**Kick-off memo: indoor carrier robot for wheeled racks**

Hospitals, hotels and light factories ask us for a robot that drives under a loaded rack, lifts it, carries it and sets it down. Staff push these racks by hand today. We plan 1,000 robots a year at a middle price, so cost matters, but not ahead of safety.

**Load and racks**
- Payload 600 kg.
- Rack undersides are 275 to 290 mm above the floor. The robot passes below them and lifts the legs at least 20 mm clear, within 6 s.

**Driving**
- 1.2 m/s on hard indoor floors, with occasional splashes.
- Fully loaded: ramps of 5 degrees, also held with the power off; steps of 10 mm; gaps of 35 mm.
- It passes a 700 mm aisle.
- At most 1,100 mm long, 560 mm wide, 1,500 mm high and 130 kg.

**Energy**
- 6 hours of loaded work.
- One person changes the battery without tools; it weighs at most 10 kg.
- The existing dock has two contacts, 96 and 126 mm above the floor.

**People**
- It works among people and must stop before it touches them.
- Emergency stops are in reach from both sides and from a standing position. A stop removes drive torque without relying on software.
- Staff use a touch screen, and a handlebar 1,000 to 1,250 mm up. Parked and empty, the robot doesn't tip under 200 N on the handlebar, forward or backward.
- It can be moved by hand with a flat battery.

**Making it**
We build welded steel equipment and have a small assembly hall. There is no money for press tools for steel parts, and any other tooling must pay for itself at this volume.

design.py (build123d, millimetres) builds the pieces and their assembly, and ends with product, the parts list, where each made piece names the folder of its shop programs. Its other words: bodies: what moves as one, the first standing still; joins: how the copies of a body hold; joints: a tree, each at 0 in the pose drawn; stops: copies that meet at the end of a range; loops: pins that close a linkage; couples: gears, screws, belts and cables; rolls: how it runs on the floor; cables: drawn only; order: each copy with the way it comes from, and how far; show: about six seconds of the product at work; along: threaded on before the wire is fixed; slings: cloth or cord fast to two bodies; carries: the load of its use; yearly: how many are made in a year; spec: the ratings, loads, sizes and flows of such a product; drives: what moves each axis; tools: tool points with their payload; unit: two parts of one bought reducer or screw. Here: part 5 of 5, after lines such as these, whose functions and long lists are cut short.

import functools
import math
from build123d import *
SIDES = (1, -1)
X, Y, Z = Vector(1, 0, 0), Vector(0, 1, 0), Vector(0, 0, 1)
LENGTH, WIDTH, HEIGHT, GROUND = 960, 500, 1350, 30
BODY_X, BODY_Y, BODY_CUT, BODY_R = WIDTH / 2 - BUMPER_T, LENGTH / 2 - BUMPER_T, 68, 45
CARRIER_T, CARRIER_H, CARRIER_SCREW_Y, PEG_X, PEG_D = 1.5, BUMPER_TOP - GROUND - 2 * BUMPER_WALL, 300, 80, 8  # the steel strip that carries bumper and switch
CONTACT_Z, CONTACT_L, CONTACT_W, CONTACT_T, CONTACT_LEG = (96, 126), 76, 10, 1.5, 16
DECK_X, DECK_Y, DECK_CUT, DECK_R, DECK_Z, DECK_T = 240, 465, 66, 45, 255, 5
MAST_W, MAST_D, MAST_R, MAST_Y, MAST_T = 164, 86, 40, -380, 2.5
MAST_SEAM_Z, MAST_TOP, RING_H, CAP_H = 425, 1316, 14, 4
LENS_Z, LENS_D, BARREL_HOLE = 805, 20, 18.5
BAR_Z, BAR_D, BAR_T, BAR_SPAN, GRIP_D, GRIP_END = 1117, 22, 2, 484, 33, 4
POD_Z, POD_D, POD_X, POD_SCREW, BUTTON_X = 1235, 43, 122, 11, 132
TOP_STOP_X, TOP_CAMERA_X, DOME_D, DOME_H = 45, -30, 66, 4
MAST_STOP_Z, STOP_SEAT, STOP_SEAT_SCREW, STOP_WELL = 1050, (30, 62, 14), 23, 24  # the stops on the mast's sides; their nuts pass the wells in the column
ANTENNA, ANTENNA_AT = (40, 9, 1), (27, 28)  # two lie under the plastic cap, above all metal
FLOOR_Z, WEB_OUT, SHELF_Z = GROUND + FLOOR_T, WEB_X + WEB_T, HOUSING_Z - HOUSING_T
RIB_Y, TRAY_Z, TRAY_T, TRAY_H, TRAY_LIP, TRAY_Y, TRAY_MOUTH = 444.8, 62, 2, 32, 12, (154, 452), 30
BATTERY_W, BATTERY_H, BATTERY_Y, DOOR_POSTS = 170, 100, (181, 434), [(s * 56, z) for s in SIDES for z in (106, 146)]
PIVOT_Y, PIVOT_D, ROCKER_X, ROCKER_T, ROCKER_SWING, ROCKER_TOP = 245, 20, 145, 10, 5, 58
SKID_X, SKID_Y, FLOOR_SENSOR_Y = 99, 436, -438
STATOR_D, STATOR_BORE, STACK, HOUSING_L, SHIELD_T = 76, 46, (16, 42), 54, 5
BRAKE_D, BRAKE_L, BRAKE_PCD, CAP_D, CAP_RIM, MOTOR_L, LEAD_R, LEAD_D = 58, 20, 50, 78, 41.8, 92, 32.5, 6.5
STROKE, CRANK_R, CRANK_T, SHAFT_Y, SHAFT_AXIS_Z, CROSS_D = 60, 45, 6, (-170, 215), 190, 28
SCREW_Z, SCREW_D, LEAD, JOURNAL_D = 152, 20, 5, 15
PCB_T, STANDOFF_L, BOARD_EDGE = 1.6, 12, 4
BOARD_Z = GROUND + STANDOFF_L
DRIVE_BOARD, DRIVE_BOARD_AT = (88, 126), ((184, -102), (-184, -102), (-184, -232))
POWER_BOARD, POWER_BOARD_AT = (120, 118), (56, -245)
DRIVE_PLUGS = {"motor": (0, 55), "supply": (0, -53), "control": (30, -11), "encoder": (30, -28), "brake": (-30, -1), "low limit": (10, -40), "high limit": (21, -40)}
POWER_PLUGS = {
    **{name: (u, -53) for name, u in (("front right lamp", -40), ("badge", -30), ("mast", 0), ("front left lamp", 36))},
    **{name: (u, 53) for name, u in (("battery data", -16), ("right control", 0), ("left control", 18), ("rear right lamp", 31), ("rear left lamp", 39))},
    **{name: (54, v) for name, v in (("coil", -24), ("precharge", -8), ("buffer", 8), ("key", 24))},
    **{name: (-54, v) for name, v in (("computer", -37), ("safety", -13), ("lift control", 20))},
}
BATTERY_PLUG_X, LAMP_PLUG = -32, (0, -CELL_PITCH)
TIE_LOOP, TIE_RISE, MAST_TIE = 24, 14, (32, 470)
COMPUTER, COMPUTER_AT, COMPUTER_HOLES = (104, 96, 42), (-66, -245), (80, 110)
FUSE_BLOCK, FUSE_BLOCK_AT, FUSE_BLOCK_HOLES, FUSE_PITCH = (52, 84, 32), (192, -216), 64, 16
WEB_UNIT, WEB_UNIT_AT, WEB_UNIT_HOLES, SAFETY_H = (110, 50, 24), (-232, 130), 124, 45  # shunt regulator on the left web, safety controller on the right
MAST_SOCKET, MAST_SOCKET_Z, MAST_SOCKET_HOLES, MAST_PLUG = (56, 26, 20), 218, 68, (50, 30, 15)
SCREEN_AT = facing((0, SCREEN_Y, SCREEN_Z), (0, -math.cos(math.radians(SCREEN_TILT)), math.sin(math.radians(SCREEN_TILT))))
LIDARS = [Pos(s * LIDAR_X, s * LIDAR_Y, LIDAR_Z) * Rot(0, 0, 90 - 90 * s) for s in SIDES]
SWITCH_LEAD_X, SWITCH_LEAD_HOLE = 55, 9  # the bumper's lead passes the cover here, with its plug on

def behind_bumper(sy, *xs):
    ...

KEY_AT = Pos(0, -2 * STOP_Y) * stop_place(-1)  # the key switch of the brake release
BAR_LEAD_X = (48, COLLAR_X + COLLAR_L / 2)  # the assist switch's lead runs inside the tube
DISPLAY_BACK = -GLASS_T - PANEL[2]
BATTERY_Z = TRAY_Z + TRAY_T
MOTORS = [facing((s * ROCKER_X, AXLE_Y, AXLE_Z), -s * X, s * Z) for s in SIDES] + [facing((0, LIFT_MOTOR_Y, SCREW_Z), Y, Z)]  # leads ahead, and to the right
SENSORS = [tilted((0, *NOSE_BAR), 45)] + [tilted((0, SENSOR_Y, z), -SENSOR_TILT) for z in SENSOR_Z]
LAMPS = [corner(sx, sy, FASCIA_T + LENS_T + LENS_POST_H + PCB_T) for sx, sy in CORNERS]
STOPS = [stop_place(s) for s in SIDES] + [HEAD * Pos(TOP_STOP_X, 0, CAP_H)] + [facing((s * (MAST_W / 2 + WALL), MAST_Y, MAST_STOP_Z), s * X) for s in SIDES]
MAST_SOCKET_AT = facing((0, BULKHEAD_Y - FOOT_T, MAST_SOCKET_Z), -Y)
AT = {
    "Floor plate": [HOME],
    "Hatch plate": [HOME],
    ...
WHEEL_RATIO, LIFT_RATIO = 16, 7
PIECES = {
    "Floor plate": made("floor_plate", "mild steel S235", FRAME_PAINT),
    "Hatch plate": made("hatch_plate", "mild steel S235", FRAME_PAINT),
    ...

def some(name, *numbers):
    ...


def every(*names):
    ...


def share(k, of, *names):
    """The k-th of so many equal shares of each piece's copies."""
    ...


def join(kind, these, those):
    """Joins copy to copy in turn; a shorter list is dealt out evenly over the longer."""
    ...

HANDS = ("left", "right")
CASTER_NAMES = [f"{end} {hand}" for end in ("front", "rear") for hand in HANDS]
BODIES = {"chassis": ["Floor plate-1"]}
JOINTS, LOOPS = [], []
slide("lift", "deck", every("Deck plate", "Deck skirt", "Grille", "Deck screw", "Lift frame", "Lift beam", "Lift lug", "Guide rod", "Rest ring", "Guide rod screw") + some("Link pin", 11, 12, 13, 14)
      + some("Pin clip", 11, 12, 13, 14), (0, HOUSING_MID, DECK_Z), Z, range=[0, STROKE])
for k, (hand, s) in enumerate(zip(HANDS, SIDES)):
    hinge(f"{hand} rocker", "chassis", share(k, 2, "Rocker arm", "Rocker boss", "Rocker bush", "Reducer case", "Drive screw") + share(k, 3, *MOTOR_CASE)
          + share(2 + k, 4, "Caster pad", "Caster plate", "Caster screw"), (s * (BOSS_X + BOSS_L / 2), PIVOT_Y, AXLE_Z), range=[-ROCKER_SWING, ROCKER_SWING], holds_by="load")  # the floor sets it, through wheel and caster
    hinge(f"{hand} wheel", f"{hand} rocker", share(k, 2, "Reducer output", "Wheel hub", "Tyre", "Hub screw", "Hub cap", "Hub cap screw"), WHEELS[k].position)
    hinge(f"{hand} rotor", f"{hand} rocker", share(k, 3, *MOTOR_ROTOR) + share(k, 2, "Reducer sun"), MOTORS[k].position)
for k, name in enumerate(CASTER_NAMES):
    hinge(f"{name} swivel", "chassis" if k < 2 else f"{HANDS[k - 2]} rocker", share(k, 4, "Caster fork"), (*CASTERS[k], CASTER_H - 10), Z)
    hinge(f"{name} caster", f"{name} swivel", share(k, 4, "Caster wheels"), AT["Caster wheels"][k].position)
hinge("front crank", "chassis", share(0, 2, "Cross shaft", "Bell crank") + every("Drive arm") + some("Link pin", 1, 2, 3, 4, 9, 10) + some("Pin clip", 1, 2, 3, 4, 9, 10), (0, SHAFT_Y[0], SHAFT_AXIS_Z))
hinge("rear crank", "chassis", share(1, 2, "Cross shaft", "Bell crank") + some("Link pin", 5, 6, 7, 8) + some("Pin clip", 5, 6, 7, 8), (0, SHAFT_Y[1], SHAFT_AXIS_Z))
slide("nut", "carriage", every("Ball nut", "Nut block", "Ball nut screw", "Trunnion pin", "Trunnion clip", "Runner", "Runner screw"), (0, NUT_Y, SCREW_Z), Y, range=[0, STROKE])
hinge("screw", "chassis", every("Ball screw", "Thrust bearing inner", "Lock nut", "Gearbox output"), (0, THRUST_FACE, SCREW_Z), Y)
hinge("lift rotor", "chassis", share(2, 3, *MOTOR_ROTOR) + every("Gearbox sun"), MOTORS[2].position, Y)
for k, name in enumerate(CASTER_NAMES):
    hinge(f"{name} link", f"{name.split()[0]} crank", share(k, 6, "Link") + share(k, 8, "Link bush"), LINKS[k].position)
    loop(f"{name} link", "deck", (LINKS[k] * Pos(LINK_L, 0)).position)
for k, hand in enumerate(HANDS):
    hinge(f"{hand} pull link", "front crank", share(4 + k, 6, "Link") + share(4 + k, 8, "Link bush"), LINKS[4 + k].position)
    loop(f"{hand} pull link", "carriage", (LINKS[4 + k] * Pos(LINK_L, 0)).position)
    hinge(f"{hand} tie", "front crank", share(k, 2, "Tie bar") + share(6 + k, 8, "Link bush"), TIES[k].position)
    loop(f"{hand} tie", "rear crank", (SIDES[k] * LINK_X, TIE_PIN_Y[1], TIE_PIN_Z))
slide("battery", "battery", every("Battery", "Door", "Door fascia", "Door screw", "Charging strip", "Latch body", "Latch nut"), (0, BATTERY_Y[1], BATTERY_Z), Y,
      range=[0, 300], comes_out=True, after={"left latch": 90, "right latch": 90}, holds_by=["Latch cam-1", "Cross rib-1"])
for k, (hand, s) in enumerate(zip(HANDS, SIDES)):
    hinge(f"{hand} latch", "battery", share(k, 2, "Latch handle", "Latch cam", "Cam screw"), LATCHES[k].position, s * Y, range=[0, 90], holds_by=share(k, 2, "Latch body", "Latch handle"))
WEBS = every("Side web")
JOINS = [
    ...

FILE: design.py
    *join("glue", every("Cable tie")[:2], ["Column-1"]),
    *join("glue", every("Cable tie")[2:], ["Floor plate-1"]),
    *join("glue", every("Thermal pad"), ["Floor plate-1"]),
    *join("glue", every("Antenna"), ["Head cap-1"]),
    *join("glue", every("Stop pad"), ["Lift bed-1"]),
    *join("glue", every("Bumper"), every("Bumper carrier")),
    *join("glue", every("Bumper switch"), every("Bumper carrier")),
    *join("glue", every("Bellows"), every("Lift housing", "Deck plate")),  # only the hook tapes are stuck on, and the cuffs peel off them
    # trim and panes are held by acrylic foam tape, which a line cuts through for a change
    *join("glue", every("Grille"), ["Deck plate-1"]),
    *join("glue", every("Nose fascia"), ["Nose cover-1"]),
    *join("glue", every("Corner fascia"), ["Tail cover-1"]),
    *join("glue", some("Light lens", 1, 2) + every("Badge lens"), ["Nose fascia-1"]),
    *join("glue", some("Light lens", 3, 4), every("Corner fascia")),
    *join("glue", every("Badge lamp", "Nose window", "Foot pane", "LED strip"), every("Badge lens", "Front top", "Foot cover", "Light ring")),
    *join("glue", every("Door fascia", "Charging strip"), ["Door-1"]),
    *join("glue", every("Camera"), every("Column", "Head cap")),
    *join("glue", every("Head button", "Power button"), every("Button pod")),
    *join("glue", every("Short grip", "Long grip"), ["Handlebar-1"]),
]

# ---- Order of assembly


def put(copies, way=Z, travel=260):
    return {"put": copies, "from": list(way), "travel": travel}


def lead(copies, *moves):
    return {"put": copies, "path": [list(move) for move in moves]}


def axis_of(copy):
    name, _, number = copy.rpartition("-")
    return Plane(AT[name][int(number) - 1]).z_dir


def along(copies, travel=40, way=1):
    """Each copy goes in along its own axis; those that come the same way share a step."""
    steps = {}
    for copy in copies:
        steps.setdefault(tuple(round(v, 4) for v in axis_of(copy) * way), []).append(copy)
    return [put(same, direction, travel) for direction, same in steps.items()]


def one_by_one(copies, way=Z, travel=260):
    return [put([copy], way, travel) for copy in copies]


def group(name, first, *steps):
    return {"group": name, "steps": [{"put": first}, *steps]}


def motor(k):
    back, own = axis_of(f"Motor housing-{k + 1}"), lambda *names: share(k, 3, *names)
    bearings = [[f"Motor bearing {ring}-{2 * k + n}" for ring in ("inner", "outer")] for n in (1, 2)]
    return [
        group(f"rotor {k + 1}", own("Rotor shaft"), put(own("Rotor"), back, 70), put(bearings[0], -back, 45), put(bearings[1], back, 35)),
        group(f"motor {k + 1}", own("Motor housing"), put(own("Stator"), back, 60), put([f"@rotor {k + 1}"], back, 100), put(own("Motor shield"), back, 40),
              put(own("Brake body", "Brake disc"), back, 30), put(own("Encoder magnet"), back, 10), put(own("Encoder"), back, 15), put(own("Brake screw"), back, 40),
              put(own("Motor cap"), back, 40), put(own("Shield screw"), back, 55)),
    ]


def rocker(k):
    out, own, hand = SIDES[k] * X, lambda *names: share(k, 2, *names), HANDS[k]
    return [
        *motor(k),
        group(f"{hand} wheel", own("Wheel hub"), {"put": own("Tyre"), "in_place": "poured"}),  # injected round the hub in its mould
        group(f"{hand} rocker", own("Rocker arm"), put(own("Rocker boss"), out, 60), put(share(2 + k, 4, "Caster pad"), -Z, 60), *along(own("Rocker bush"), 60),
              put(own("Reducer case", "Reducer output", "Reducer sun"), out, 60), put([f"@motor {k + 1}"], -out, 100), put(own("Drive screw"), -out, 120),
              put([f"@{hand} wheel"], out, 70), put(own("Hub screw"), out, 40), put(own("Hub cap"), out, 20), put(own("Hub cap screw"), out, 20)),
        put([f"@{hand} rocker"], out, 220), put(own("Axle washer"), out, 60), put(own("Axle screw"), out, 160),
    ]


def lamp(n):
    inward = -axis_of(f"Light lens-{n}")
    return [put([f"Light lens-{n}"], inward, 40), put([f"Lamp board-{n}"], inward, 40), put(share(n - 1, 4, "Lamp screw"), inward, 40)]


def bushed(name, bar, k):
    return group(name, [bar], put(share(k, 8, "Link bush"), X, 20))


def pinned(*numbers, draw=33):
    return [lead([f"Link pin-{n}"], axis_of(f"Link pin-{n}") * -draw, 150 * Z) for n in numbers] + [put(some("Pin clip", *numbers), -Z, 12)]


ORDER = [
    # the welded frame
    group("bulkhead", ["Bulkhead-1"], put(some("Weld nut", 1, 2), Y, 20)), group("tray", ["Battery tray-1"], put(every("Clinch nut"), -Z, 10)),
    {"put": ["Floor plate-1"]}, put(some("Weld nut", 5, 6) + every("Hatch cleat")), put(WEBS), put(["@bulkhead"] + every("Lift bed", "Cross rib", "Pivot rib", "Caster beam", "Splash wall")),
    put(["@tray"] + every("Gusset", "Nose bar", "Shelf rib")), put(every("Thrust plate", "Guide shelf")), *along(every("Axle sleeve"), 160),
    lead(["Caster pad-1"], 160 * X), lead(["Caster pad-2"], -160 * X),
    put(share(0, 2, "Cover bracket", "Lidar shelf"), X, 120), put(share(1, 2, "Cover bracket", "Lidar shelf"), -X, 120),
    put(every("Standoff")[:12], -Z, 30), put(every("Skid", "Floor sensor"), -Z, 30), put(every("Floor sensor screw"), -Z, 30),
    put(every("Cable tie")[2:8] + some("Cable tie", 11, 12, 13, 18)), lead(some("Cable tie", 9, 10), -80 * Y, 260 * Z),
    lead(some("Cable tie", 14, 16), 110 * Z, 60 * Y, 150 * Z), lead(["Cable tie-15"], 40 * Z, 120 * X), lead(["Cable tie-17"], 40 * Z, -120 * X),
    lead(["Edge tie-1"], -15 * Y, 130 * X), lead(["Edge tie-2"], -15 * Y, -130 * X), *along(every("Web grommet"), 20),
    # running gear
    *along(every("Pivot axle", "Buffer pin"), 150), *along(every("Buffer nut"), 20),
    *rocker(0), *rocker(1),
    put(every("Caster tub"), -Z, 100), *[put(share(k, 4, "Caster plate", "Caster fork", "Caster wheels"), -Z, 100) for k in range(4)], put(every("Caster screw"), -Z, 100),
    # electrics
    put(some("Thermal pad", 1, 2)), lead(["Thermal pad-3"], 30 * Z, -100 * X),
    put(some("Drive board", 1, 2) + every("Battery socket", "Speaker")), lead(["Drive board-3"], 30 * Z, -100 * X), lead(every("Contactor", "Fuse block"), 30 * Z, 100 * X),
    put(every("Board screw")[:12] + every("Unit screw")[4:] + some("Socket screw", 1, 2)),
    *along(every("Shunt regulator", "Safety controller", "Buffer module"), 120), *along(every("Web screw"), 120),
    put(every("Lidar", "Lidar cap")[0::2]), put(every("Lidar", "Lidar cap")[1::2]), *along(["Depth camera-1"], 60), put(every("Limit switch")),
    *along(some("Sensor screw", 1, 2, 3, 4, 5, 6, 11, 12, 13, 14), 120),
    # the mast's foot
    group("mast foot", ["Foot channel-1"], put(some("Weld nut", 3, 4), -Y, 60), put(every("Foot plate")), put(every("Plinth bar", "Sensor plate"), -Y, 80),
          put(every("Mast socket"), -Y, 100), put(some("Socket screw", 3, 4), -Y, 100),
          *along(["Depth camera-2", "Projector-1"], 80), *along(some("Sensor screw", 7, 8, 9, 10), 80)),
    put(["@mast foot"]), lead(some("Foot bolt", 1, 2), -50 * Y, 10 * Z, -100 * Y), lead(some("Foot bolt", 3, 4), 120 * Y, 150 * Z),
    # the lift
    lead(every("Rail", "Runner"), -4 * Y, 260 * Z), put(every("Rail screw"), -Z, 100), put(every("Stop pad"), -Y, 40),
    *motor(2), group("gear motor", ["@motor 3"], put(every("Gearbox case", "Gearbox output", "Gearbox sun"), -Y, 50), put(every("Lift motor screw"), Y, 110)),
    bushed("left pull link", "Link-5", 4), bushed("right pull link", "Link-6", 5),
    group("lift drive", ["Nut block-1"], *along(every("Trunnion pin"), 40), put(every("Ball screw", "Ball nut"), -Y, 200), put(every("Ball nut screw"), -Y, 40), put(every("Thrust housing"), Y, 80),
          *[put(share(k, 2, "Thrust bearing inner", "Thrust bearing outer"), Y, 70) for k in (0, 1)], put(every("Lock nut"), Y, 40), put(["@gear motor"], Y, 40),
          put(every("Gearbox screw"), -Y, 220)),
    put(["@lift drive"]), put(every("Runner screw")), put(every("Thrust screw"), -Y, 200),  # the runner holds the screw in line while its housing is tightened
    lead(["@left pull link"], 17 * X, 200 * Z), lead(["@right pull link"], -17 * X, 200 * Z), put(every("Trunnion clip")),
    group("front crank", ["Cross shaft-1"], *one_by_one(share(0, 2, "Drive arm") + some("Bell crank", 1, 2), X, 130), *one_by_one(share(1, 2, "Drive arm") + some("Bell crank", 3, 4), -X, 130)),
    group("rear crank", ["Cross shaft-2"], *one_by_one(some("Bell crank", 5, 6), X, 60), *one_by_one(some("Bell crank", 7, 8), -X, 60)),
    *[bushed(f"link {k + 1}", f"Link-{k + 1}", k) for k in range(4)], *[bushed(f"{hand} tie", f"Tie bar-{k + 1}", 6 + k) for k, hand in enumerate(HANDS)],
    group("linkage", ["@front crank"], put(["@left tie", "@right tie"], -Z, 60), put(["@rear crank"]), put([f"@link {k + 1}" for k in range(4)]), *pinned(1, 2, 3, 4, 5, 6, 7, 8)),
    put(["@linkage"]), *pinned(9), *pinned(10),
    *[group(f"shaft bearing {n}", [f"Shaft plate-{n}"], *along([f"Shaft bush-{n}"] + share(n - 1, 4, "Spring pin"), 20)) for n in (1, 2, 3, 4)],
    put(["@shaft bearing 1", "@shaft bearing 3"], X, 130), put(["@shaft bearing 2", "@shaft bearing 4"], -X, 130), *along(every("Shaft plate screw"), 130),
    put(every("Guide bush")),
    group("lift frame", ["Lift frame-1"], put(every("Lift beam", "Lift lug"), -Z, 40), put(every("Guide rod"), -Z, 40), put(every("Guide rod screw")), put(every("Rest ring"), -Z, 130)),
    put(["@lift frame"]), *pinned(11, 12, 13, 14, draw=45), put(every("Bushing screw")),
    # the hatch, from below
    group("hatch", ["Hatch plate-1"], put(every("Standoff")[12:], -Z, 30), put(every("Power board", "Computer"), Z, 60), put(every("Board screw")[12:] + every("Unit screw")[:4], Z, 60)),
    put(["@hatch"], -Z, 100), put(every("Hatch screw"), -Z, 30),
    # covers and battery
    put(every("Nose cover"), -Y, 120), put(every("Tail cover"), Y, 120),
    group("left cover", ["Left cover-1"], *along(["Stop button-1"], 50), *along(["Stop nut-1"], 40, -1)),
    group("right cover", ["Right cover-1"], *along(["Stop button-2", "Key switch-1"], 50), *along(["Stop nut-2", "Key nut-1"], 40, -1)),
    put(["@left cover"], X, 60), put(["@right cover"], -X, 60), *along(every("Cover screw")[:12], 20),
    group("nose fascia", ["Nose fascia-1"], *lamp(1), *lamp(2), put(every("Badge lens"), Y, 100), put(every("Badge lamp"), Y, 100)), put(["@nose fascia"], -Y, 120),
    *[group(f"{hand} rear light", [f"Corner fascia-{k + 1}"], *lamp(3 + k)) for k, hand in enumerate(HANDS)], put(["@left rear light", "@right rear light"], Y, 120),
    *[group(f"{end} bumper", [f"Bumper carrier-{n}"], put([f"Bumper switch-{n}"], way, 100), put([f"Bumper-{n}"], way, 220)) for n, end, way in ((1, "front", -Y), (2, "rear", Y))],
    put(["@front bumper"], -Y, 220), put(["@rear bumper"], Y, 220), *along(every("Carrier screw"), 30),
    group("battery", ["Battery-1"], put(every("Door"), Y, 40), put(every("Door screw"), Y, 60), put(every("Door fascia"), Y, 20), put(every("Charging strip"), Y, 30),
          *[put(share(k, 2, "Latch body", "Latch handle"), Y, 50) for k in (0, 1)], lead(every("Latch nut"), -25 * Y, 100 * Z)),
    put(["@battery"], Y, 320), lead(every("Latch cam"), -3 * Y, 150 * Z), lead(every("Cam screw"), -16 * Y, 150 * Z),
    group("front top", ["Front top-1"], put(every("Nose window"), Z, 30)), lead(["@front top"], 70 * Z, -250 * Y), put(every("Rear top", "Side top")), put(every("Cover screw")[12:20]),
    # mast and head
    group("light ring", ["Light ring-1"], put(every("LED strip"), -Z, 20)),
    *[group(f"{hand} mast stop", [f"Stop seat-{k + 1}"], *along([f"Stop button-{k + 4}"], 50), *along([f"Stop nut-{k + 4}"], 40, -1)) for k, hand in enumerate(HANDS)],
    group("head cap", ["Head cap-1"], put(["Stop button-3", "Camera-2"], Z, 50), put(["Stop nut-3"] + every("Antenna"), -Z, 40)),
    group("mast", ["Column-1"], put(every("Bar clamp"), Z, 240), put(every("Clamp screw"), Y, 30), put(every("Handlebar"), X, 340), put(every("Pinch screw"), Z, 240),
          put(["Grommet-3"], -Z, 700), put(every("Cable tie")[:2], -Z, 80), *along(some("Grommet", 1, 2) + every("Display grommet"), 10),
          put(every("Assist switch"), X, 170), put(every("Short grip"), X, 140), put(every("Long grip"), -X, 150), put(["Camera-1"], -Y, 40),
          put(every("Screen housing"), -Y, 40), *along(every("Button pod"), 40), put(["@left mast stop"], X, 60), put(["@right mast stop"], -X, 60), *along(every("Head screw"), 70), *along(every("Head button", "Power button"), 40), *along(every("Display"), 30),
          *along(every("Display screw"), 40), put(["@light ring"], Z, 30), put(["@head cap"], Z, 50), put(every("Cap screw"), Z, 50)),
    put(every("Dowel sleeve"), Z, 20), put(["@mast"], Z, 60), put(every("Column screw"), -Z, 40), lead(every("Mast plug"), 10 * Z, -120 * Y),
    lead(every("Heel cover"), 40 * Y, 90 * Z, 700 * Y), put(every("Heel screw"), Y, 30),
    group("foot cover", ["Foot cover-1"], put(every("Foot pane"), -Y, 30)), put(["@foot cover"], -Y, 120), put(every("Cover screw")[20:], -Y, 40), put(every("Tie screw"), Y, 60),
    # housing and deck
    put(every("Lift housing"), Z, 120), put(every("Housing screw"), Z, 60), put(every("Bellows"), Z, 60),
    group("deck", ["Deck plate-1"], *one_by_one(every("Deck skirt"), -Z, 50), put(every("Grille"), -Z, 50)),
    lead(["@deck"], 50 * Z, 140 * Y, 1100 * Z), put(every("Deck screw"), Z, 40),
]

# ---- Cables: each is given by its corners, which are rounded to BEND diameters

BEND, PLUG_Z = 3.2, BOARD_Z + PCB_T


def run(d, corners, body="chassis"):
    points = [Vector(corner) for corner in corners]
    ways = [(b - a).normalized() for a, b in zip(points, points[1:])]
    stations = [(points[0], ways[0])]
    for point, before, after in zip(points[1:], ways, ways[1:]):
        reach = BEND * d * math.tan(math.radians(before.get_angle(after)) / 2)
        stations += [(point - before * reach, before), (point + after * reach, after)]
    return [[body, list(at), list(way)] for at, way in stations + [(points[-1], ways[-1])]]


def cable(d, *corners, colour="black", body="chassis"):
    return {"d": d, "finish": f"{colour} rubber", "through": run(d, corners, body)}


def spot(place, *point):
    return (place * Pos(*point)).position


def power(name):
    return Vector(*POWER_BOARD_AT, PLUG_Z) + Vector(*POWER_PLUGS[name])


def drive(k, name):
    return Vector(*DRIVE_BOARD_AT[k], PLUG_Z) + Vector(*DRIVE_PLUGS[name])


def port(number, side=-1, height=26):
    """A socket in the computer's front or back."""
    return Vector(COMPUTER_AT[0] + 42 - 12 * number, COMPUTER_AT[1] + side * COMPUTER[1] / 2, FLOOR_Z + height)


def speaker_plug(k):
    return spot(AT["Speaker"][k], SIDES[k] * 12, 26, TIE_RISE)


def lamp_plug(k):
    return spot(LAMPS[k], *LAMP_PLUG, 0)


def stop_plug(k):
    return spot(STOPS[k], 0, 0, -30)


def terminal(name, u, out=14):
    """A plug under one of the units on the webs, so far aft of its middle."""
    return spot(AT[name][0], 0, -WEB_UNIT[1] / 2, out) + u * Y


def fuse(k, side=-1):
    """One of the five fused ways or, outboard, the stud of the plus or the minus bar."""
    return spot(AT["Fuse block"][0], side * 14, (k - 2) * FUSE_PITCH, FUSE_BLOCK[2])


def stud(side):
    return spot(AT["Contactor"][0], side * 11, 0, 52)


def pack(x, z):
    return Vector(x, TRAY_Y[0], BATTERY_Z + z)


def mast_pin(x):
    return spot(MAST_SOCKET_AT, x, -MAST_SOCKET[1] / 2, MAST_SOCKET[2] / 2)


def head_cable(d, x, y, *corners, colour="black"):
    """From the mast's plug up the back of the column, through a tie. Its contacts go into the plug once it is threaded."""
    start = Vector(x - math.copysign(20, x), y, MAST_SOCKET_Z + MAST_SOCKET[1] / 2 + MAST_PLUG[1])
    return cable(d, start, start + 15 * Z, (x, y, start.Z + 55), *corners, colour=colour)


MOTOR_LEADS = {"motor": [(0, -LEAD_R, STACK[1] + 6), (0, -LEAD_R, 84), (0, -53, 84)], "brake": [(6, -28, 74), (6, -53, 74)], "encoder": [(-6, -16, 84), (-6, -53, 84)], "speed": [(6, -16, 84), (6, -53, 84)]}


def motor_cable(d, k, name, *corners, colour="black"):
    """From a motor to its drive board, or to the last corner; at a wheel it hangs in a free bow between rocker and frame."""
    lead, rest = [spot(MOTORS[k], *point) for point in MOTOR_LEADS[name]], [*corners, drive(k, name)] if name in DRIVE_PLUGS else list(corners)
    through = run(d, lead, f"{HANDS[k]} rocker") + run(d, rest) if k < len(HANDS) else run(d, lead[:-1] + rest)
    return {"d": d, "finish": f"{colour} rubber", "through": through}


DISPLAY_PLUG = spot(SCREEN_AT, 0, -24, DISPLAY_BACK)
BATTERY_PLUG = Vector(POWER_BOARD_AT[0] + BATTERY_PLUG_X, POWER_BOARD_AT[1] + POWER_BOARD[1] / 2, PLUG_Z + 3)
SIDE_PORT = Vector(COMPUTER_AT[0] - COMPUTER[0] / 2, COMPUTER_AT[1] - 38, FLOOR_Z + 26)
ANTENNA_FEEDS = [spot(place, 0, 0, ANTENNA[2]) + s * 15 * X for place, s in zip(AT["Antenna"], SIDES)]
RING_Y, CAP_CAMERA = MAST_Y + MAST_D / 2 - 6.2, spot(AT["Camera"][1], 0, 0, -24)

# Rails
#   Battery, 25.6 V, 100 A fuse in the pack: 10 mm2 from its socket through the contactor to the fuse block; the wheels draw 36 A at their rating and 78 A at their peak.
#   Drives, 25.6 V: a way of the fuse block each, 40 A for a wheel and 15 A for the lift, 2 x 4 mm2 to two pins of 23 A a pole.
#   The shunt regulator (30 A way) holds this rail under 30 V when the contactor is open or the pack is full; the precharge lead (2 A way) fills it before the contactor closes.
#   The pack's 10 A outlet feeds the power board, 2 x 1.5 mm2, and stays on in a stop. The charging strips feed the pack's charge switch, 14 A.
#   Computer, 25.6 V, 4 A fuse; its ports give 24 V (lidars, 0.4 A), 12 V (display, projector, 0.8 A) and 5 V (cameras, floor sensor, 1.5 A), and drive the speakers.
#   Control, 25.6 V, 3 A fuse: safety controller, buffer module, lamps, and the logic and encoders of the drives; from it 12 V, 1 A (light ring, badge) and 3.3 V, 0.2 A.
#   Brake release, 24 V, 1.1 A fuse: from the buffer module's own cell, so it works with the pack flat or out. The key switch breaks both its feed and its return.
#   The power button wakes the pack through the data cable, and the controller shuts it down over CAN.
# Drivers and inputs
#   Left wheel, right wheel and lift: drive boards 1, 2 and 3, each with a motor cable (3 x 2.5 mm2 in PTFE, 39 A peak), a brake cable (0.35 A, fused on the board) and an encoder cable.
#   The limit switches go to drive board 3.
#   The safety controller has 14 of its inputs in use: the feeds of its two outputs, the thumb key's two contacts, both lidars' pairs of field outputs, the blue head button, which resets it,
#   the contactor's mirror contact, the key switch's RUN contact and the three lines of the brake release. The bumpers go to its strip inputs, the second channel of each wheel's encoder to its speed monitor.
#   From speed and direction it selects the lidars' fields, and it stops the robot above the limit of the field in force. Each field is the loaded stop and 150 for toes, at the leading end:
#     to 1.2 m/s 750 long; to 0.6 m/s 350; to 0.3 m/s 220 and no wider than the robot, so that it passes between a rack's legs; the legs of a carried rack are cut out of each.
#     Reverse is held to 0.3 m/s: a stop from there with 600 kg, 1.1 m high, lifts the nose by 1. While the thumb key is held the nose's field is off, and the robot is stopped if a wheel turns nose first.
#     For the last 250 to the dock only the dock's strip is cut out of the tail's field, and the limit is 0.05 m/s, from which the robot stops within the 3 that the bumper has left when it trips.
#   The feed of each of its two outputs runs through one contact of all five stops in series, so a pressed stop cuts both without the controller.
#   Its output A feeds the contactor's coil and the precharge. Its output B is the only supply of the gate drivers and brake outputs: when it drops, torque is off and the brakes close.
#   Only with the key turned does the handlebar's rocker, while it is held, switch the brake coils over to the release rail: one way both wheels, the other way the lift, which sinks against the shunt regulator.
#   With the key turned, or with any of those three lines live, both outputs stay off. So no single stuck contact or short frees a brake, and the robot doesn't drive on with one.
#   Head buttons and thumb key go to inputs of the power board, which switches the lamps. CAN joins the boards, the safety controller, the pack and the computer.
#   The computer's Wi-Fi reaches the two antennas under the head's cap by coaxial cables.
CABLES = [
    # from the mast's plug to the head
    head_cable(3, 38, -361, (38, -361, 1062), (BAR_LEAD_X[0], MAST_Y, 1086), (BAR_LEAD_X[0], MAST_Y, BAR_Z), (BAR_LEAD_X[1], MAST_Y, BAR_Z), (BAR_LEAD_X[1], MAST_Y, BAR_Z - BAR_D / 2)),  # handlebar switch
    head_cable(3, 38, -355, (38, -355, 1150), (42, MAST_Y, 1200), (42, MAST_Y, POD_Z), (POD_X - 22, MAST_Y, POD_Z)),  # left button
    head_cable(4, 33, -361, (33, -361, 920), (20, MAST_Y - 4, 955), (20, MAST_Y - 4, MAST_STOP_Z), stop_plug(4) - 4 * Y, colour="grey"),  # mast's right stop
    cable(4, stop_plug(4) + 4 * Y, (-30, MAST_Y + 4, MAST_STOP_Z), (-30, MAST_Y + 4, 1000), (30, MAST_Y + 4, 1000), (30, MAST_Y + 4, MAST_STOP_Z), stop_plug(3) + 4 * Y, colour="grey"),  # on to its left stop, with slack to draw either out
    cable(4, stop_plug(3) - 4 * Y, (32, MAST_Y - 4, MAST_STOP_Z), (38, -402, 1085), (38, -402, 1245), stop_plug(2) - 19 * Z, stop_plug(2), colour="grey"),  # on to the top stop
    head_cable(3, 33, -355, (33, -355, 700), (0, -355, 750), (0, -355, LENS_Z), spot(AT["Camera"][0], 0, 0, -24)),  # front camera
    head_cable(3, -38, -361, (-38, -361, 1150), (-42, MAST_Y, 1200), (-42, MAST_Y, POD_Z), (22 - POD_X, MAST_Y, POD_Z)),  # right button
    head_cable(3, -38, -355, (-38, -355, 1215), (-8, RING_Y, 1285), (-8, RING_Y, MAST_TOP + 5)),  # light ring
    head_cable(3, -33, -361, (-33, -361, 1150), (TOP_CAMERA_X, MAST_Y, 1220), CAP_CAMERA),  # top camera
    head_cable(4, -33, -355, (-33, -355, 1150), (0, -355, 1190), (0, -355, DISPLAY_PLUG.Z), DISPLAY_PLUG),  # display
    head_cable(2, 42, -356, (42, -356, 1260), ANTENNA_FEEDS[0] - 30 * Z, ANTENNA_FEEDS[0]),  # rear antenna
    head_cable(2, -42, -356, (-42, -356, 1235), (-42, -402, 1275), ANTENNA_FEEDS[1] - 30 * Z, ANTENNA_FEEDS[1]),  # front antenna
    # motors
    motor_cable(6, 0, "motor", (128, -66, 76), (137, -66, 76), (155, -67, 97), (184, -47, 88), colour="orange"),  # left wheel: motor
    motor_cable(3, 0, "brake", (128, -58, 82), (142, -58, 82), (150, -74, 74), (154, -103, 64)),  # left wheel: brake
    motor_cable(3, 0, "encoder", (128, -58, 70), (137, -58, 70), (142, -60, 69), (214, -130, 67), colour="grey"),  # left wheel: encoder
    motor_cable(6, 1, "motor", (-128, -66, 76), (-132, -66, 76), (-157, -65, 85), (-184, -47, 84), colour="orange"),  # right wheel: motor
    motor_cable(3, 1, "brake", (-128, -58, 70), (-137, -58, 70), (-214, -103, 69)),  # right wheel: brake
    motor_cable(3, 1, "encoder", (-128, -58, 82), (-160, -58, 82), (-160, -82, 70), (-162, -115, 66), (-154, -130, 66), colour="grey"),  # right wheel: encoder
    motor_cable(6, 2, "motor", (-75, 163, 149), (-61, 137, 95), (-37, 97, 50), (-36, -16, 45), (-139, -124, 72), (-184, -177, 76), colour="orange"),  # lift: motor
    motor_cable(3, 2, "brake", (-56, 155, 158), (-59, 136, 115), (-28, 119, 42), (-28, -30, 41), (-48, -58, 62), (-214, -233, 63)),  # lift: brake
    motor_cable(3, 2, "encoder", (-62, 165, 146), (-57, 139, 92), (-26, 105, 47), (-26, -105, 44), (-121, -194, 46), (-143, -226, 69), (-154, -260, 66), colour="grey"),  # lift: encoder
    # battery and drive rail
    cable(7, pack(18, 10), (18, 121, 74), (35, 92, 45), (34, -14, 44), (124, -108, 60), (196, -186, 117), (179, -290, 126), stud(-1), colour="red"),  # battery, plus
    cable(7, pack(6, 10), (6, 143, 74), (25, 103, 45), (25, -21, 45), (168, -128, 98), (206, -184, 90), fuse(4, 1)),  # battery, minus
    cable(7, stud(1), (201, -290, 111), (206, -232, 110), fuse(1, 1), colour="red"),  # from the contactor
    cable(7, fuse(2), (178, -216, 98), (184, -155, 96), drive(0, "supply")),  # left drive: supply
    cable(7, fuse(3), (178, -200, 90), (151, -201, 89), (123, -201, 85), (-127, -197, 86), (-148, -195, 89), (-184, -155, 98), drive(1, "supply")),  # right drive: supply
    cable(7, fuse(4), (178, -184, 98), (148, -248, 98), (138, -268, 86), (-143, -269, 82), (-184, -285, 85), drive(2, "supply")),  # lift drive: supply
    cable(6, fuse(1), (178, -232, 81), (187, -232, 111), (175, -232, 130), spot(AT["Shunt regulator"][0], 0, 0, WEB_UNIT[2])),  # shunt regulator
    cable(3, fuse(0), (178, -248, 82), (110, -253, 81), power("precharge"), colour="red"),  # precharge
    cable(4, power("coil"), (110, -269, 69), (127, -278, 69), (147, -278, 62), spot(AT["Contactor"][0], -21, 12, 28)),  # contactor's coil and mirror contact
    # supply and control
    cable(5, pack(-6, 10), (-6, 124, 74), (7, 109, 44), (7, -121, 47), (24, -171, 46.5), BATTERY_PLUG, colour="red"),  # power board: supply
    cable(4, pack(-17, 10), (-17, 115, 74), (-2, 95, 41), (-2, -74, 44), (1, -126, 68), (40, -192, 62), power("battery data"), colour="purple"),  # battery: wake and CAN
    cable(4, power("computer"), (2, -282, 99), (-33, -211, 104), (-33, -182, 83), (-24, -184, 60), port(0, 1)),  # computer: supply and CAN
    cable(5, power("left control"), (74, -192, 70), (130, -150, 73), (214, -113, 72), drive(0, "control"), colour="purple"),  # left drive: logic supply, CAN, torque-off and brake release
    cable(5, power("right control"), (56, -192, 72), (-84, -190, 75), (-154, -113, 79), drive(1, "control"), colour="purple"),  # right drive: logic supply, CAN, torque-off and brake release
    cable(5, power("lift control"), (2, -225, 64), (-13, -241, 81), (-154, -243, 79), drive(2, "control"), colour="purple"),  # lift drive: logic supply, CAN, torque-off and brake release
    cable(4, power("buffer"), (110, -237, 69), (147, -194, 70), (147, -130, 91), terminal("Buffer module", -30)),  # buffer module
    cable(5, power("key"), (110, -221, 87), (-104, -275, 100), (-131, -289, 85), (-148, -297, 90), (-197, -320, 108), spot(KEY_AT, 0, 0, -30)),  # key switch
    cable(6, power("mast"), (56, -298, 67), (9, -317, 93), (20, -359, 129), mast_pin(20)),  # mast: buttons, lights and brake release
    cable(3, spot(AT["Limit switch"][0], 0, 6, 8), (-37.5, -163, 116), (-117, -220, 85), (-174, -272, 84), drive(2, "low limit")),  # low limit
    cable(3, spot(AT["Limit switch"][1], 0, 6, 8), (-37.5, -110, 116), (-60, -164, 115), (-124, -228, 75), (-163, -272, 74), drive(2, "high limit")),  # high limit
    # safety
    cable(6, power("safety"), (2, -258, 66), (-12, -252, 81), (-147, -250, 80), terminal("Safety controller", -18), colour="yellow"),  # safety controller: supply, outputs, reset, CAN, and the lines of key and brake release
    cable(4, stop_plug(0), (193, -320, 108), (142, -263, 82), (-147, -262, 83), terminal("Safety controller", -30), colour="grey"),  # left stop
    cable(4, stop_plug(1), (-191, 320, 108), (-189, 302, 93), (-201, 290, 72), (-200, 282, 48), (-53, 282, 48), (-53, 190, 48), (-33, 103, 54), (-33, -1, 54), (-34, -50, 63), (-142, -163, 68), (-147, -202, 85), terminal("Safety controller", 30), colour="grey"),  # right stop
    cable(5, mast_pin(9), (9, -359, 125), (-86, -260, 88), (-147, -238, 87), terminal("Safety controller", -6), colour="grey"),  # mast's three stops and thumb key
    cable(4, spot(behind_bumper(-1, SWITCH_LEAD_X)[0], 0, 0, CARRIER_T), (55, -441, 45), (17, -406, 51), (-65, -405, 51), (-77, -351, 65), (-94, -308, 90), (-117, -275, 86), (-147, -274, 90), terminal("Safety controller", -42), colour="grey"),  # front bumper
    cable(4, spot(behind_bumper(1, SWITCH_LEAD_X)[0], 0, 0, CARRIER_T), (-55, 428, 45), (-43, 393, 44), (-39, 190, 47), (-9, 115, 46), (-6, -105, 49), (-98, -178, 58), (-147, -214, 82), terminal("Safety controller", 18), colour="grey"),  # rear bumper
    cable(5, spot(LIDARS[1], 0, -28, 19), (-166, -350, 159), (-190, -310, 130), (-190, -305, 80), (-165, -284, 84), terminal("Safety controller", -52, 32), colour="yellow"),  # front lidar: field selection and outputs
    cable(5, spot(LIDARS[0], 0, -28, 19), (166, 347, 159), (192, 310, 115), (196, 294, 53), (40, 294, 49), (37, 195, 47), (-3, 127, 53), (0, -69, 54), (-87, -160, 56), (-147, -226, 89), terminal("Safety controller", 6), colour="yellow"),  # rear lidar: field selection and outputs
    motor_cable(3, 0, "speed", (128, -58, 76), (143, -58, 76), (144, -120, 84), (100, -141, 84), (-134, -155, 83), (-165, -202, 84), terminal("Safety controller", 30, 32), colour="yellow"),  # left wheel: speed
    motor_cable(3, 1, "speed", (-128, -58, 76), (-152, -58, 76), (-165, -120, 84), (-165, -188, 84), terminal("Safety controller", 44, 32), colour="yellow"),  # right wheel: speed
    # sensors, screen and speakers
    cable(4, port(0), (-24, -329, 60), (-3, -372, 146), (-1, -372, 278), (0, -357, 355), (0, -366, 369), SENSORS[1].position),  # foot camera
    cable(3, port(1), (-36, -306, 60), (32, -363, 113), (30, -366, 310), (0, -366, 310), SENSORS[2].position),  # projector
    cable(3, port(2), (-48, -311, 60), (0, -359, 138), mast_pin(0)),  # front camera
    cable(4, port(3), (-60, -312, 60), (-10, -340, 86), (-9, -359, 134), mast_pin(-9)),  # display
    cable(3, port(4), (-72, -306, 60), (-19, -338, 86), (-18, -359, 143), mast_pin(-18)),  # top camera
    cable(4, port(5), (-84, -309, 60), (-65, -399, 107), (0, -409, 115), SENSORS[0].position),  # nose camera
    cable(3, port(6), (-96, -304, 60), (-92, -316, 59), (-58, -396, 56), (8, -438, 50), (8, FLOOR_SENSOR_Y, GROUND)),  # floor sensor
    cable(4, SIDE_PORT, (-140, -283, 60), (-149, -306, 92), (-166, -355, 150), spot(LIDARS[1], 0, -28, 10), colour="blue"),  # front lidar
    cable(4, port(2, 1), (-48, -184, 60), (4, -116, 59), (4, -95, 54), (7, 106, 52), (43, 190, 48), (44, 288, 50), (194, 288, 50), (191, 301, 102), (166, 345, 150), spot(LIDARS[0], 0, -28, 10), colour="blue"),  # rear lidar
    cable(2, port(0, height=14), (-24, -299, 48), (14, -334, 81), (26, -359, 143), mast_pin(26)),  # rear antenna lead
    cable(2, port(1, height=14), (-36, -297, 48), (-17, -331, 80), (-25, -359, 139), mast_pin(-25)),  # front antenna lead
    cable(3, port(3, 1), (-60, -170, 60), (21, -85, 49), (23, 102, 54), (46, 185, 58), (57, 283, 47), (212, 283, 48), speaker_plug(0)),  # left speaker
    cable(3, port(4, 1), (-72, -110, 60), (-59, -82, 53), (-26, -7, 54), (-26, 109, 54), (-48, 190, 48), (-48, 287, 45), (-212, 287, 48), speaker_plug(1)),  # right speaker
    # lamps
    cable(3, power("front left lamp"), (92, -298, 62), (120, -290, 72), (145, -290, 76), (150, -320, 105), (178, -408, 111), lamp_plug(0)),  # front left lamp
    cable(3, power("front right lamp"), (16, -298, 70), (-120, -295, 73), (-142, -293, 73), (-142, -320, 105), (-178, -408, 111), lamp_plug(1)),  # front right lamp
    cable(3, power("rear left lamp"), (95, -192, 66), (33, -72, 56), (36, 113, 54), (53, 190, 49), (54, 287, 44), (206, 288, 44), (217, 365, 48), (212, 393, 94), (188, 418, 120), lamp_plug(2)),  # rear left lamp
    cable(3, power("rear right lamp"), (87, -192, 66), (5, -38, 63), (-22, -6, 47), (-22, 106, 47), (-43, 190, 48), (-43, 293, 49), (-218, 293, 48), (-218, 368, 46), (-212, 392, 95), (-188, 418, 120), lamp_plug(3)),  # rear right lamp
    cable(3, power("badge"), (26, -298, 61), (19, -358, 113), (0, -420, 115), spot(AT["Badge lamp"][0], 0, -8, 5)),  # badge
    *[cable(5, (s * 34, BODY_Y + 4 - CONTACT_LEG, z), (s * 34, BATTERY_Y[1], z), colour=colour, body="battery") for s, z, colour in zip(SIDES, CONTACT_Z, ("black", "red"))],  # charging strips
]

WHEEL_DRIVE = {"rated": 23, "peak": 50, "speed": 905, "brake": True}  # 1.2 m/s

product = {
    "name": "Indoor carrier robot, 600 kg, with lifting deck and mast",
    "yearly": 1000,
    "pieces": PIECES,
    "bodies": BODIES,
    "joins": JOINS,
    "joints": JOINTS,
    "loops": LOOPS,
    "stops": [{"joint": f"{hand} rocker", "at": s * ROCKER_SWING, "between": share(k, 2, "Rocker arm", "Buffer pin")} for k, hand in enumerate(HANDS) for s in SIDES]
    + [{"joint": "battery", "at": 0, "between": ["Battery-1", "Battery socket-1"]}],
    "couples": [
        *[{"follows": f"{hand} rotor", "drive": f"{hand} wheel", "ratio": WHEEL_RATIO, "between": share(k, 2, "Reducer sun", "Reducer output"), "unit": True} for k, hand in enumerate(HANDS)],
        {"follows": "screw", "drive": "nut", "ratio": -360 / LEAD, "between": ["Ball screw-1", "Ball nut-1"], "unit": True},
        {"follows": "lift rotor", "drive": "screw", "ratio": LIFT_RATIO, "between": ["Gearbox sun-1", "Gearbox output-1"], "unit": True},
    ],
    "drives": [
        *[{"joint": f"{hand} wheel", "by": share(k, 3, "Stator", "Rotor"), **WHEEL_DRIVE} for k, hand in enumerate(HANDS)],
        {"joint": "lift", "by": share(2, 3, "Stator", "Rotor"), "rated": 9000, "peak": 12000, "speed": 13, "brake": True},  # the drive board limits the current to these forces
    ],
    "tools": [{"on": "Deck plate-1", "at": [0, 80, DECK_Z], "payload_kg": 600}],
    "rolls": {"along": [0, -1, 0], "wheels": [[f"{hand} wheel", f"Tyre-{k + 1}"] for k, hand in enumerate(HANDS)]
              + [[f"{name} caster", f"Caster wheels-{k + 1}"] for k, name in enumerate(CASTER_NAMES)]},
    "slings": [["Bellows-1", "chassis", "deck"]],  # it only folds; the stop pads and the rest rings are the stops
    "carries": [{"on": ["Deck plate-1"], "newtons": 5900}],
    "cables": CABLES,
    "order": ORDER,
    "show": [{"move": {"roll": -350}, "seconds": 1.4}, {"move": {"lift": STROKE}, "seconds": 1.6}, {"light": True, "move": {"roll": 350}, "seconds": 2}, {"move": {"lift": 0}, "seconds": 1.4}],
    "spec": {"size": [WIDTH, LENGTH, HEIGHT], "grams": 112000, "volts": 25.6, "watts": 128, "run_hours": 6},
}
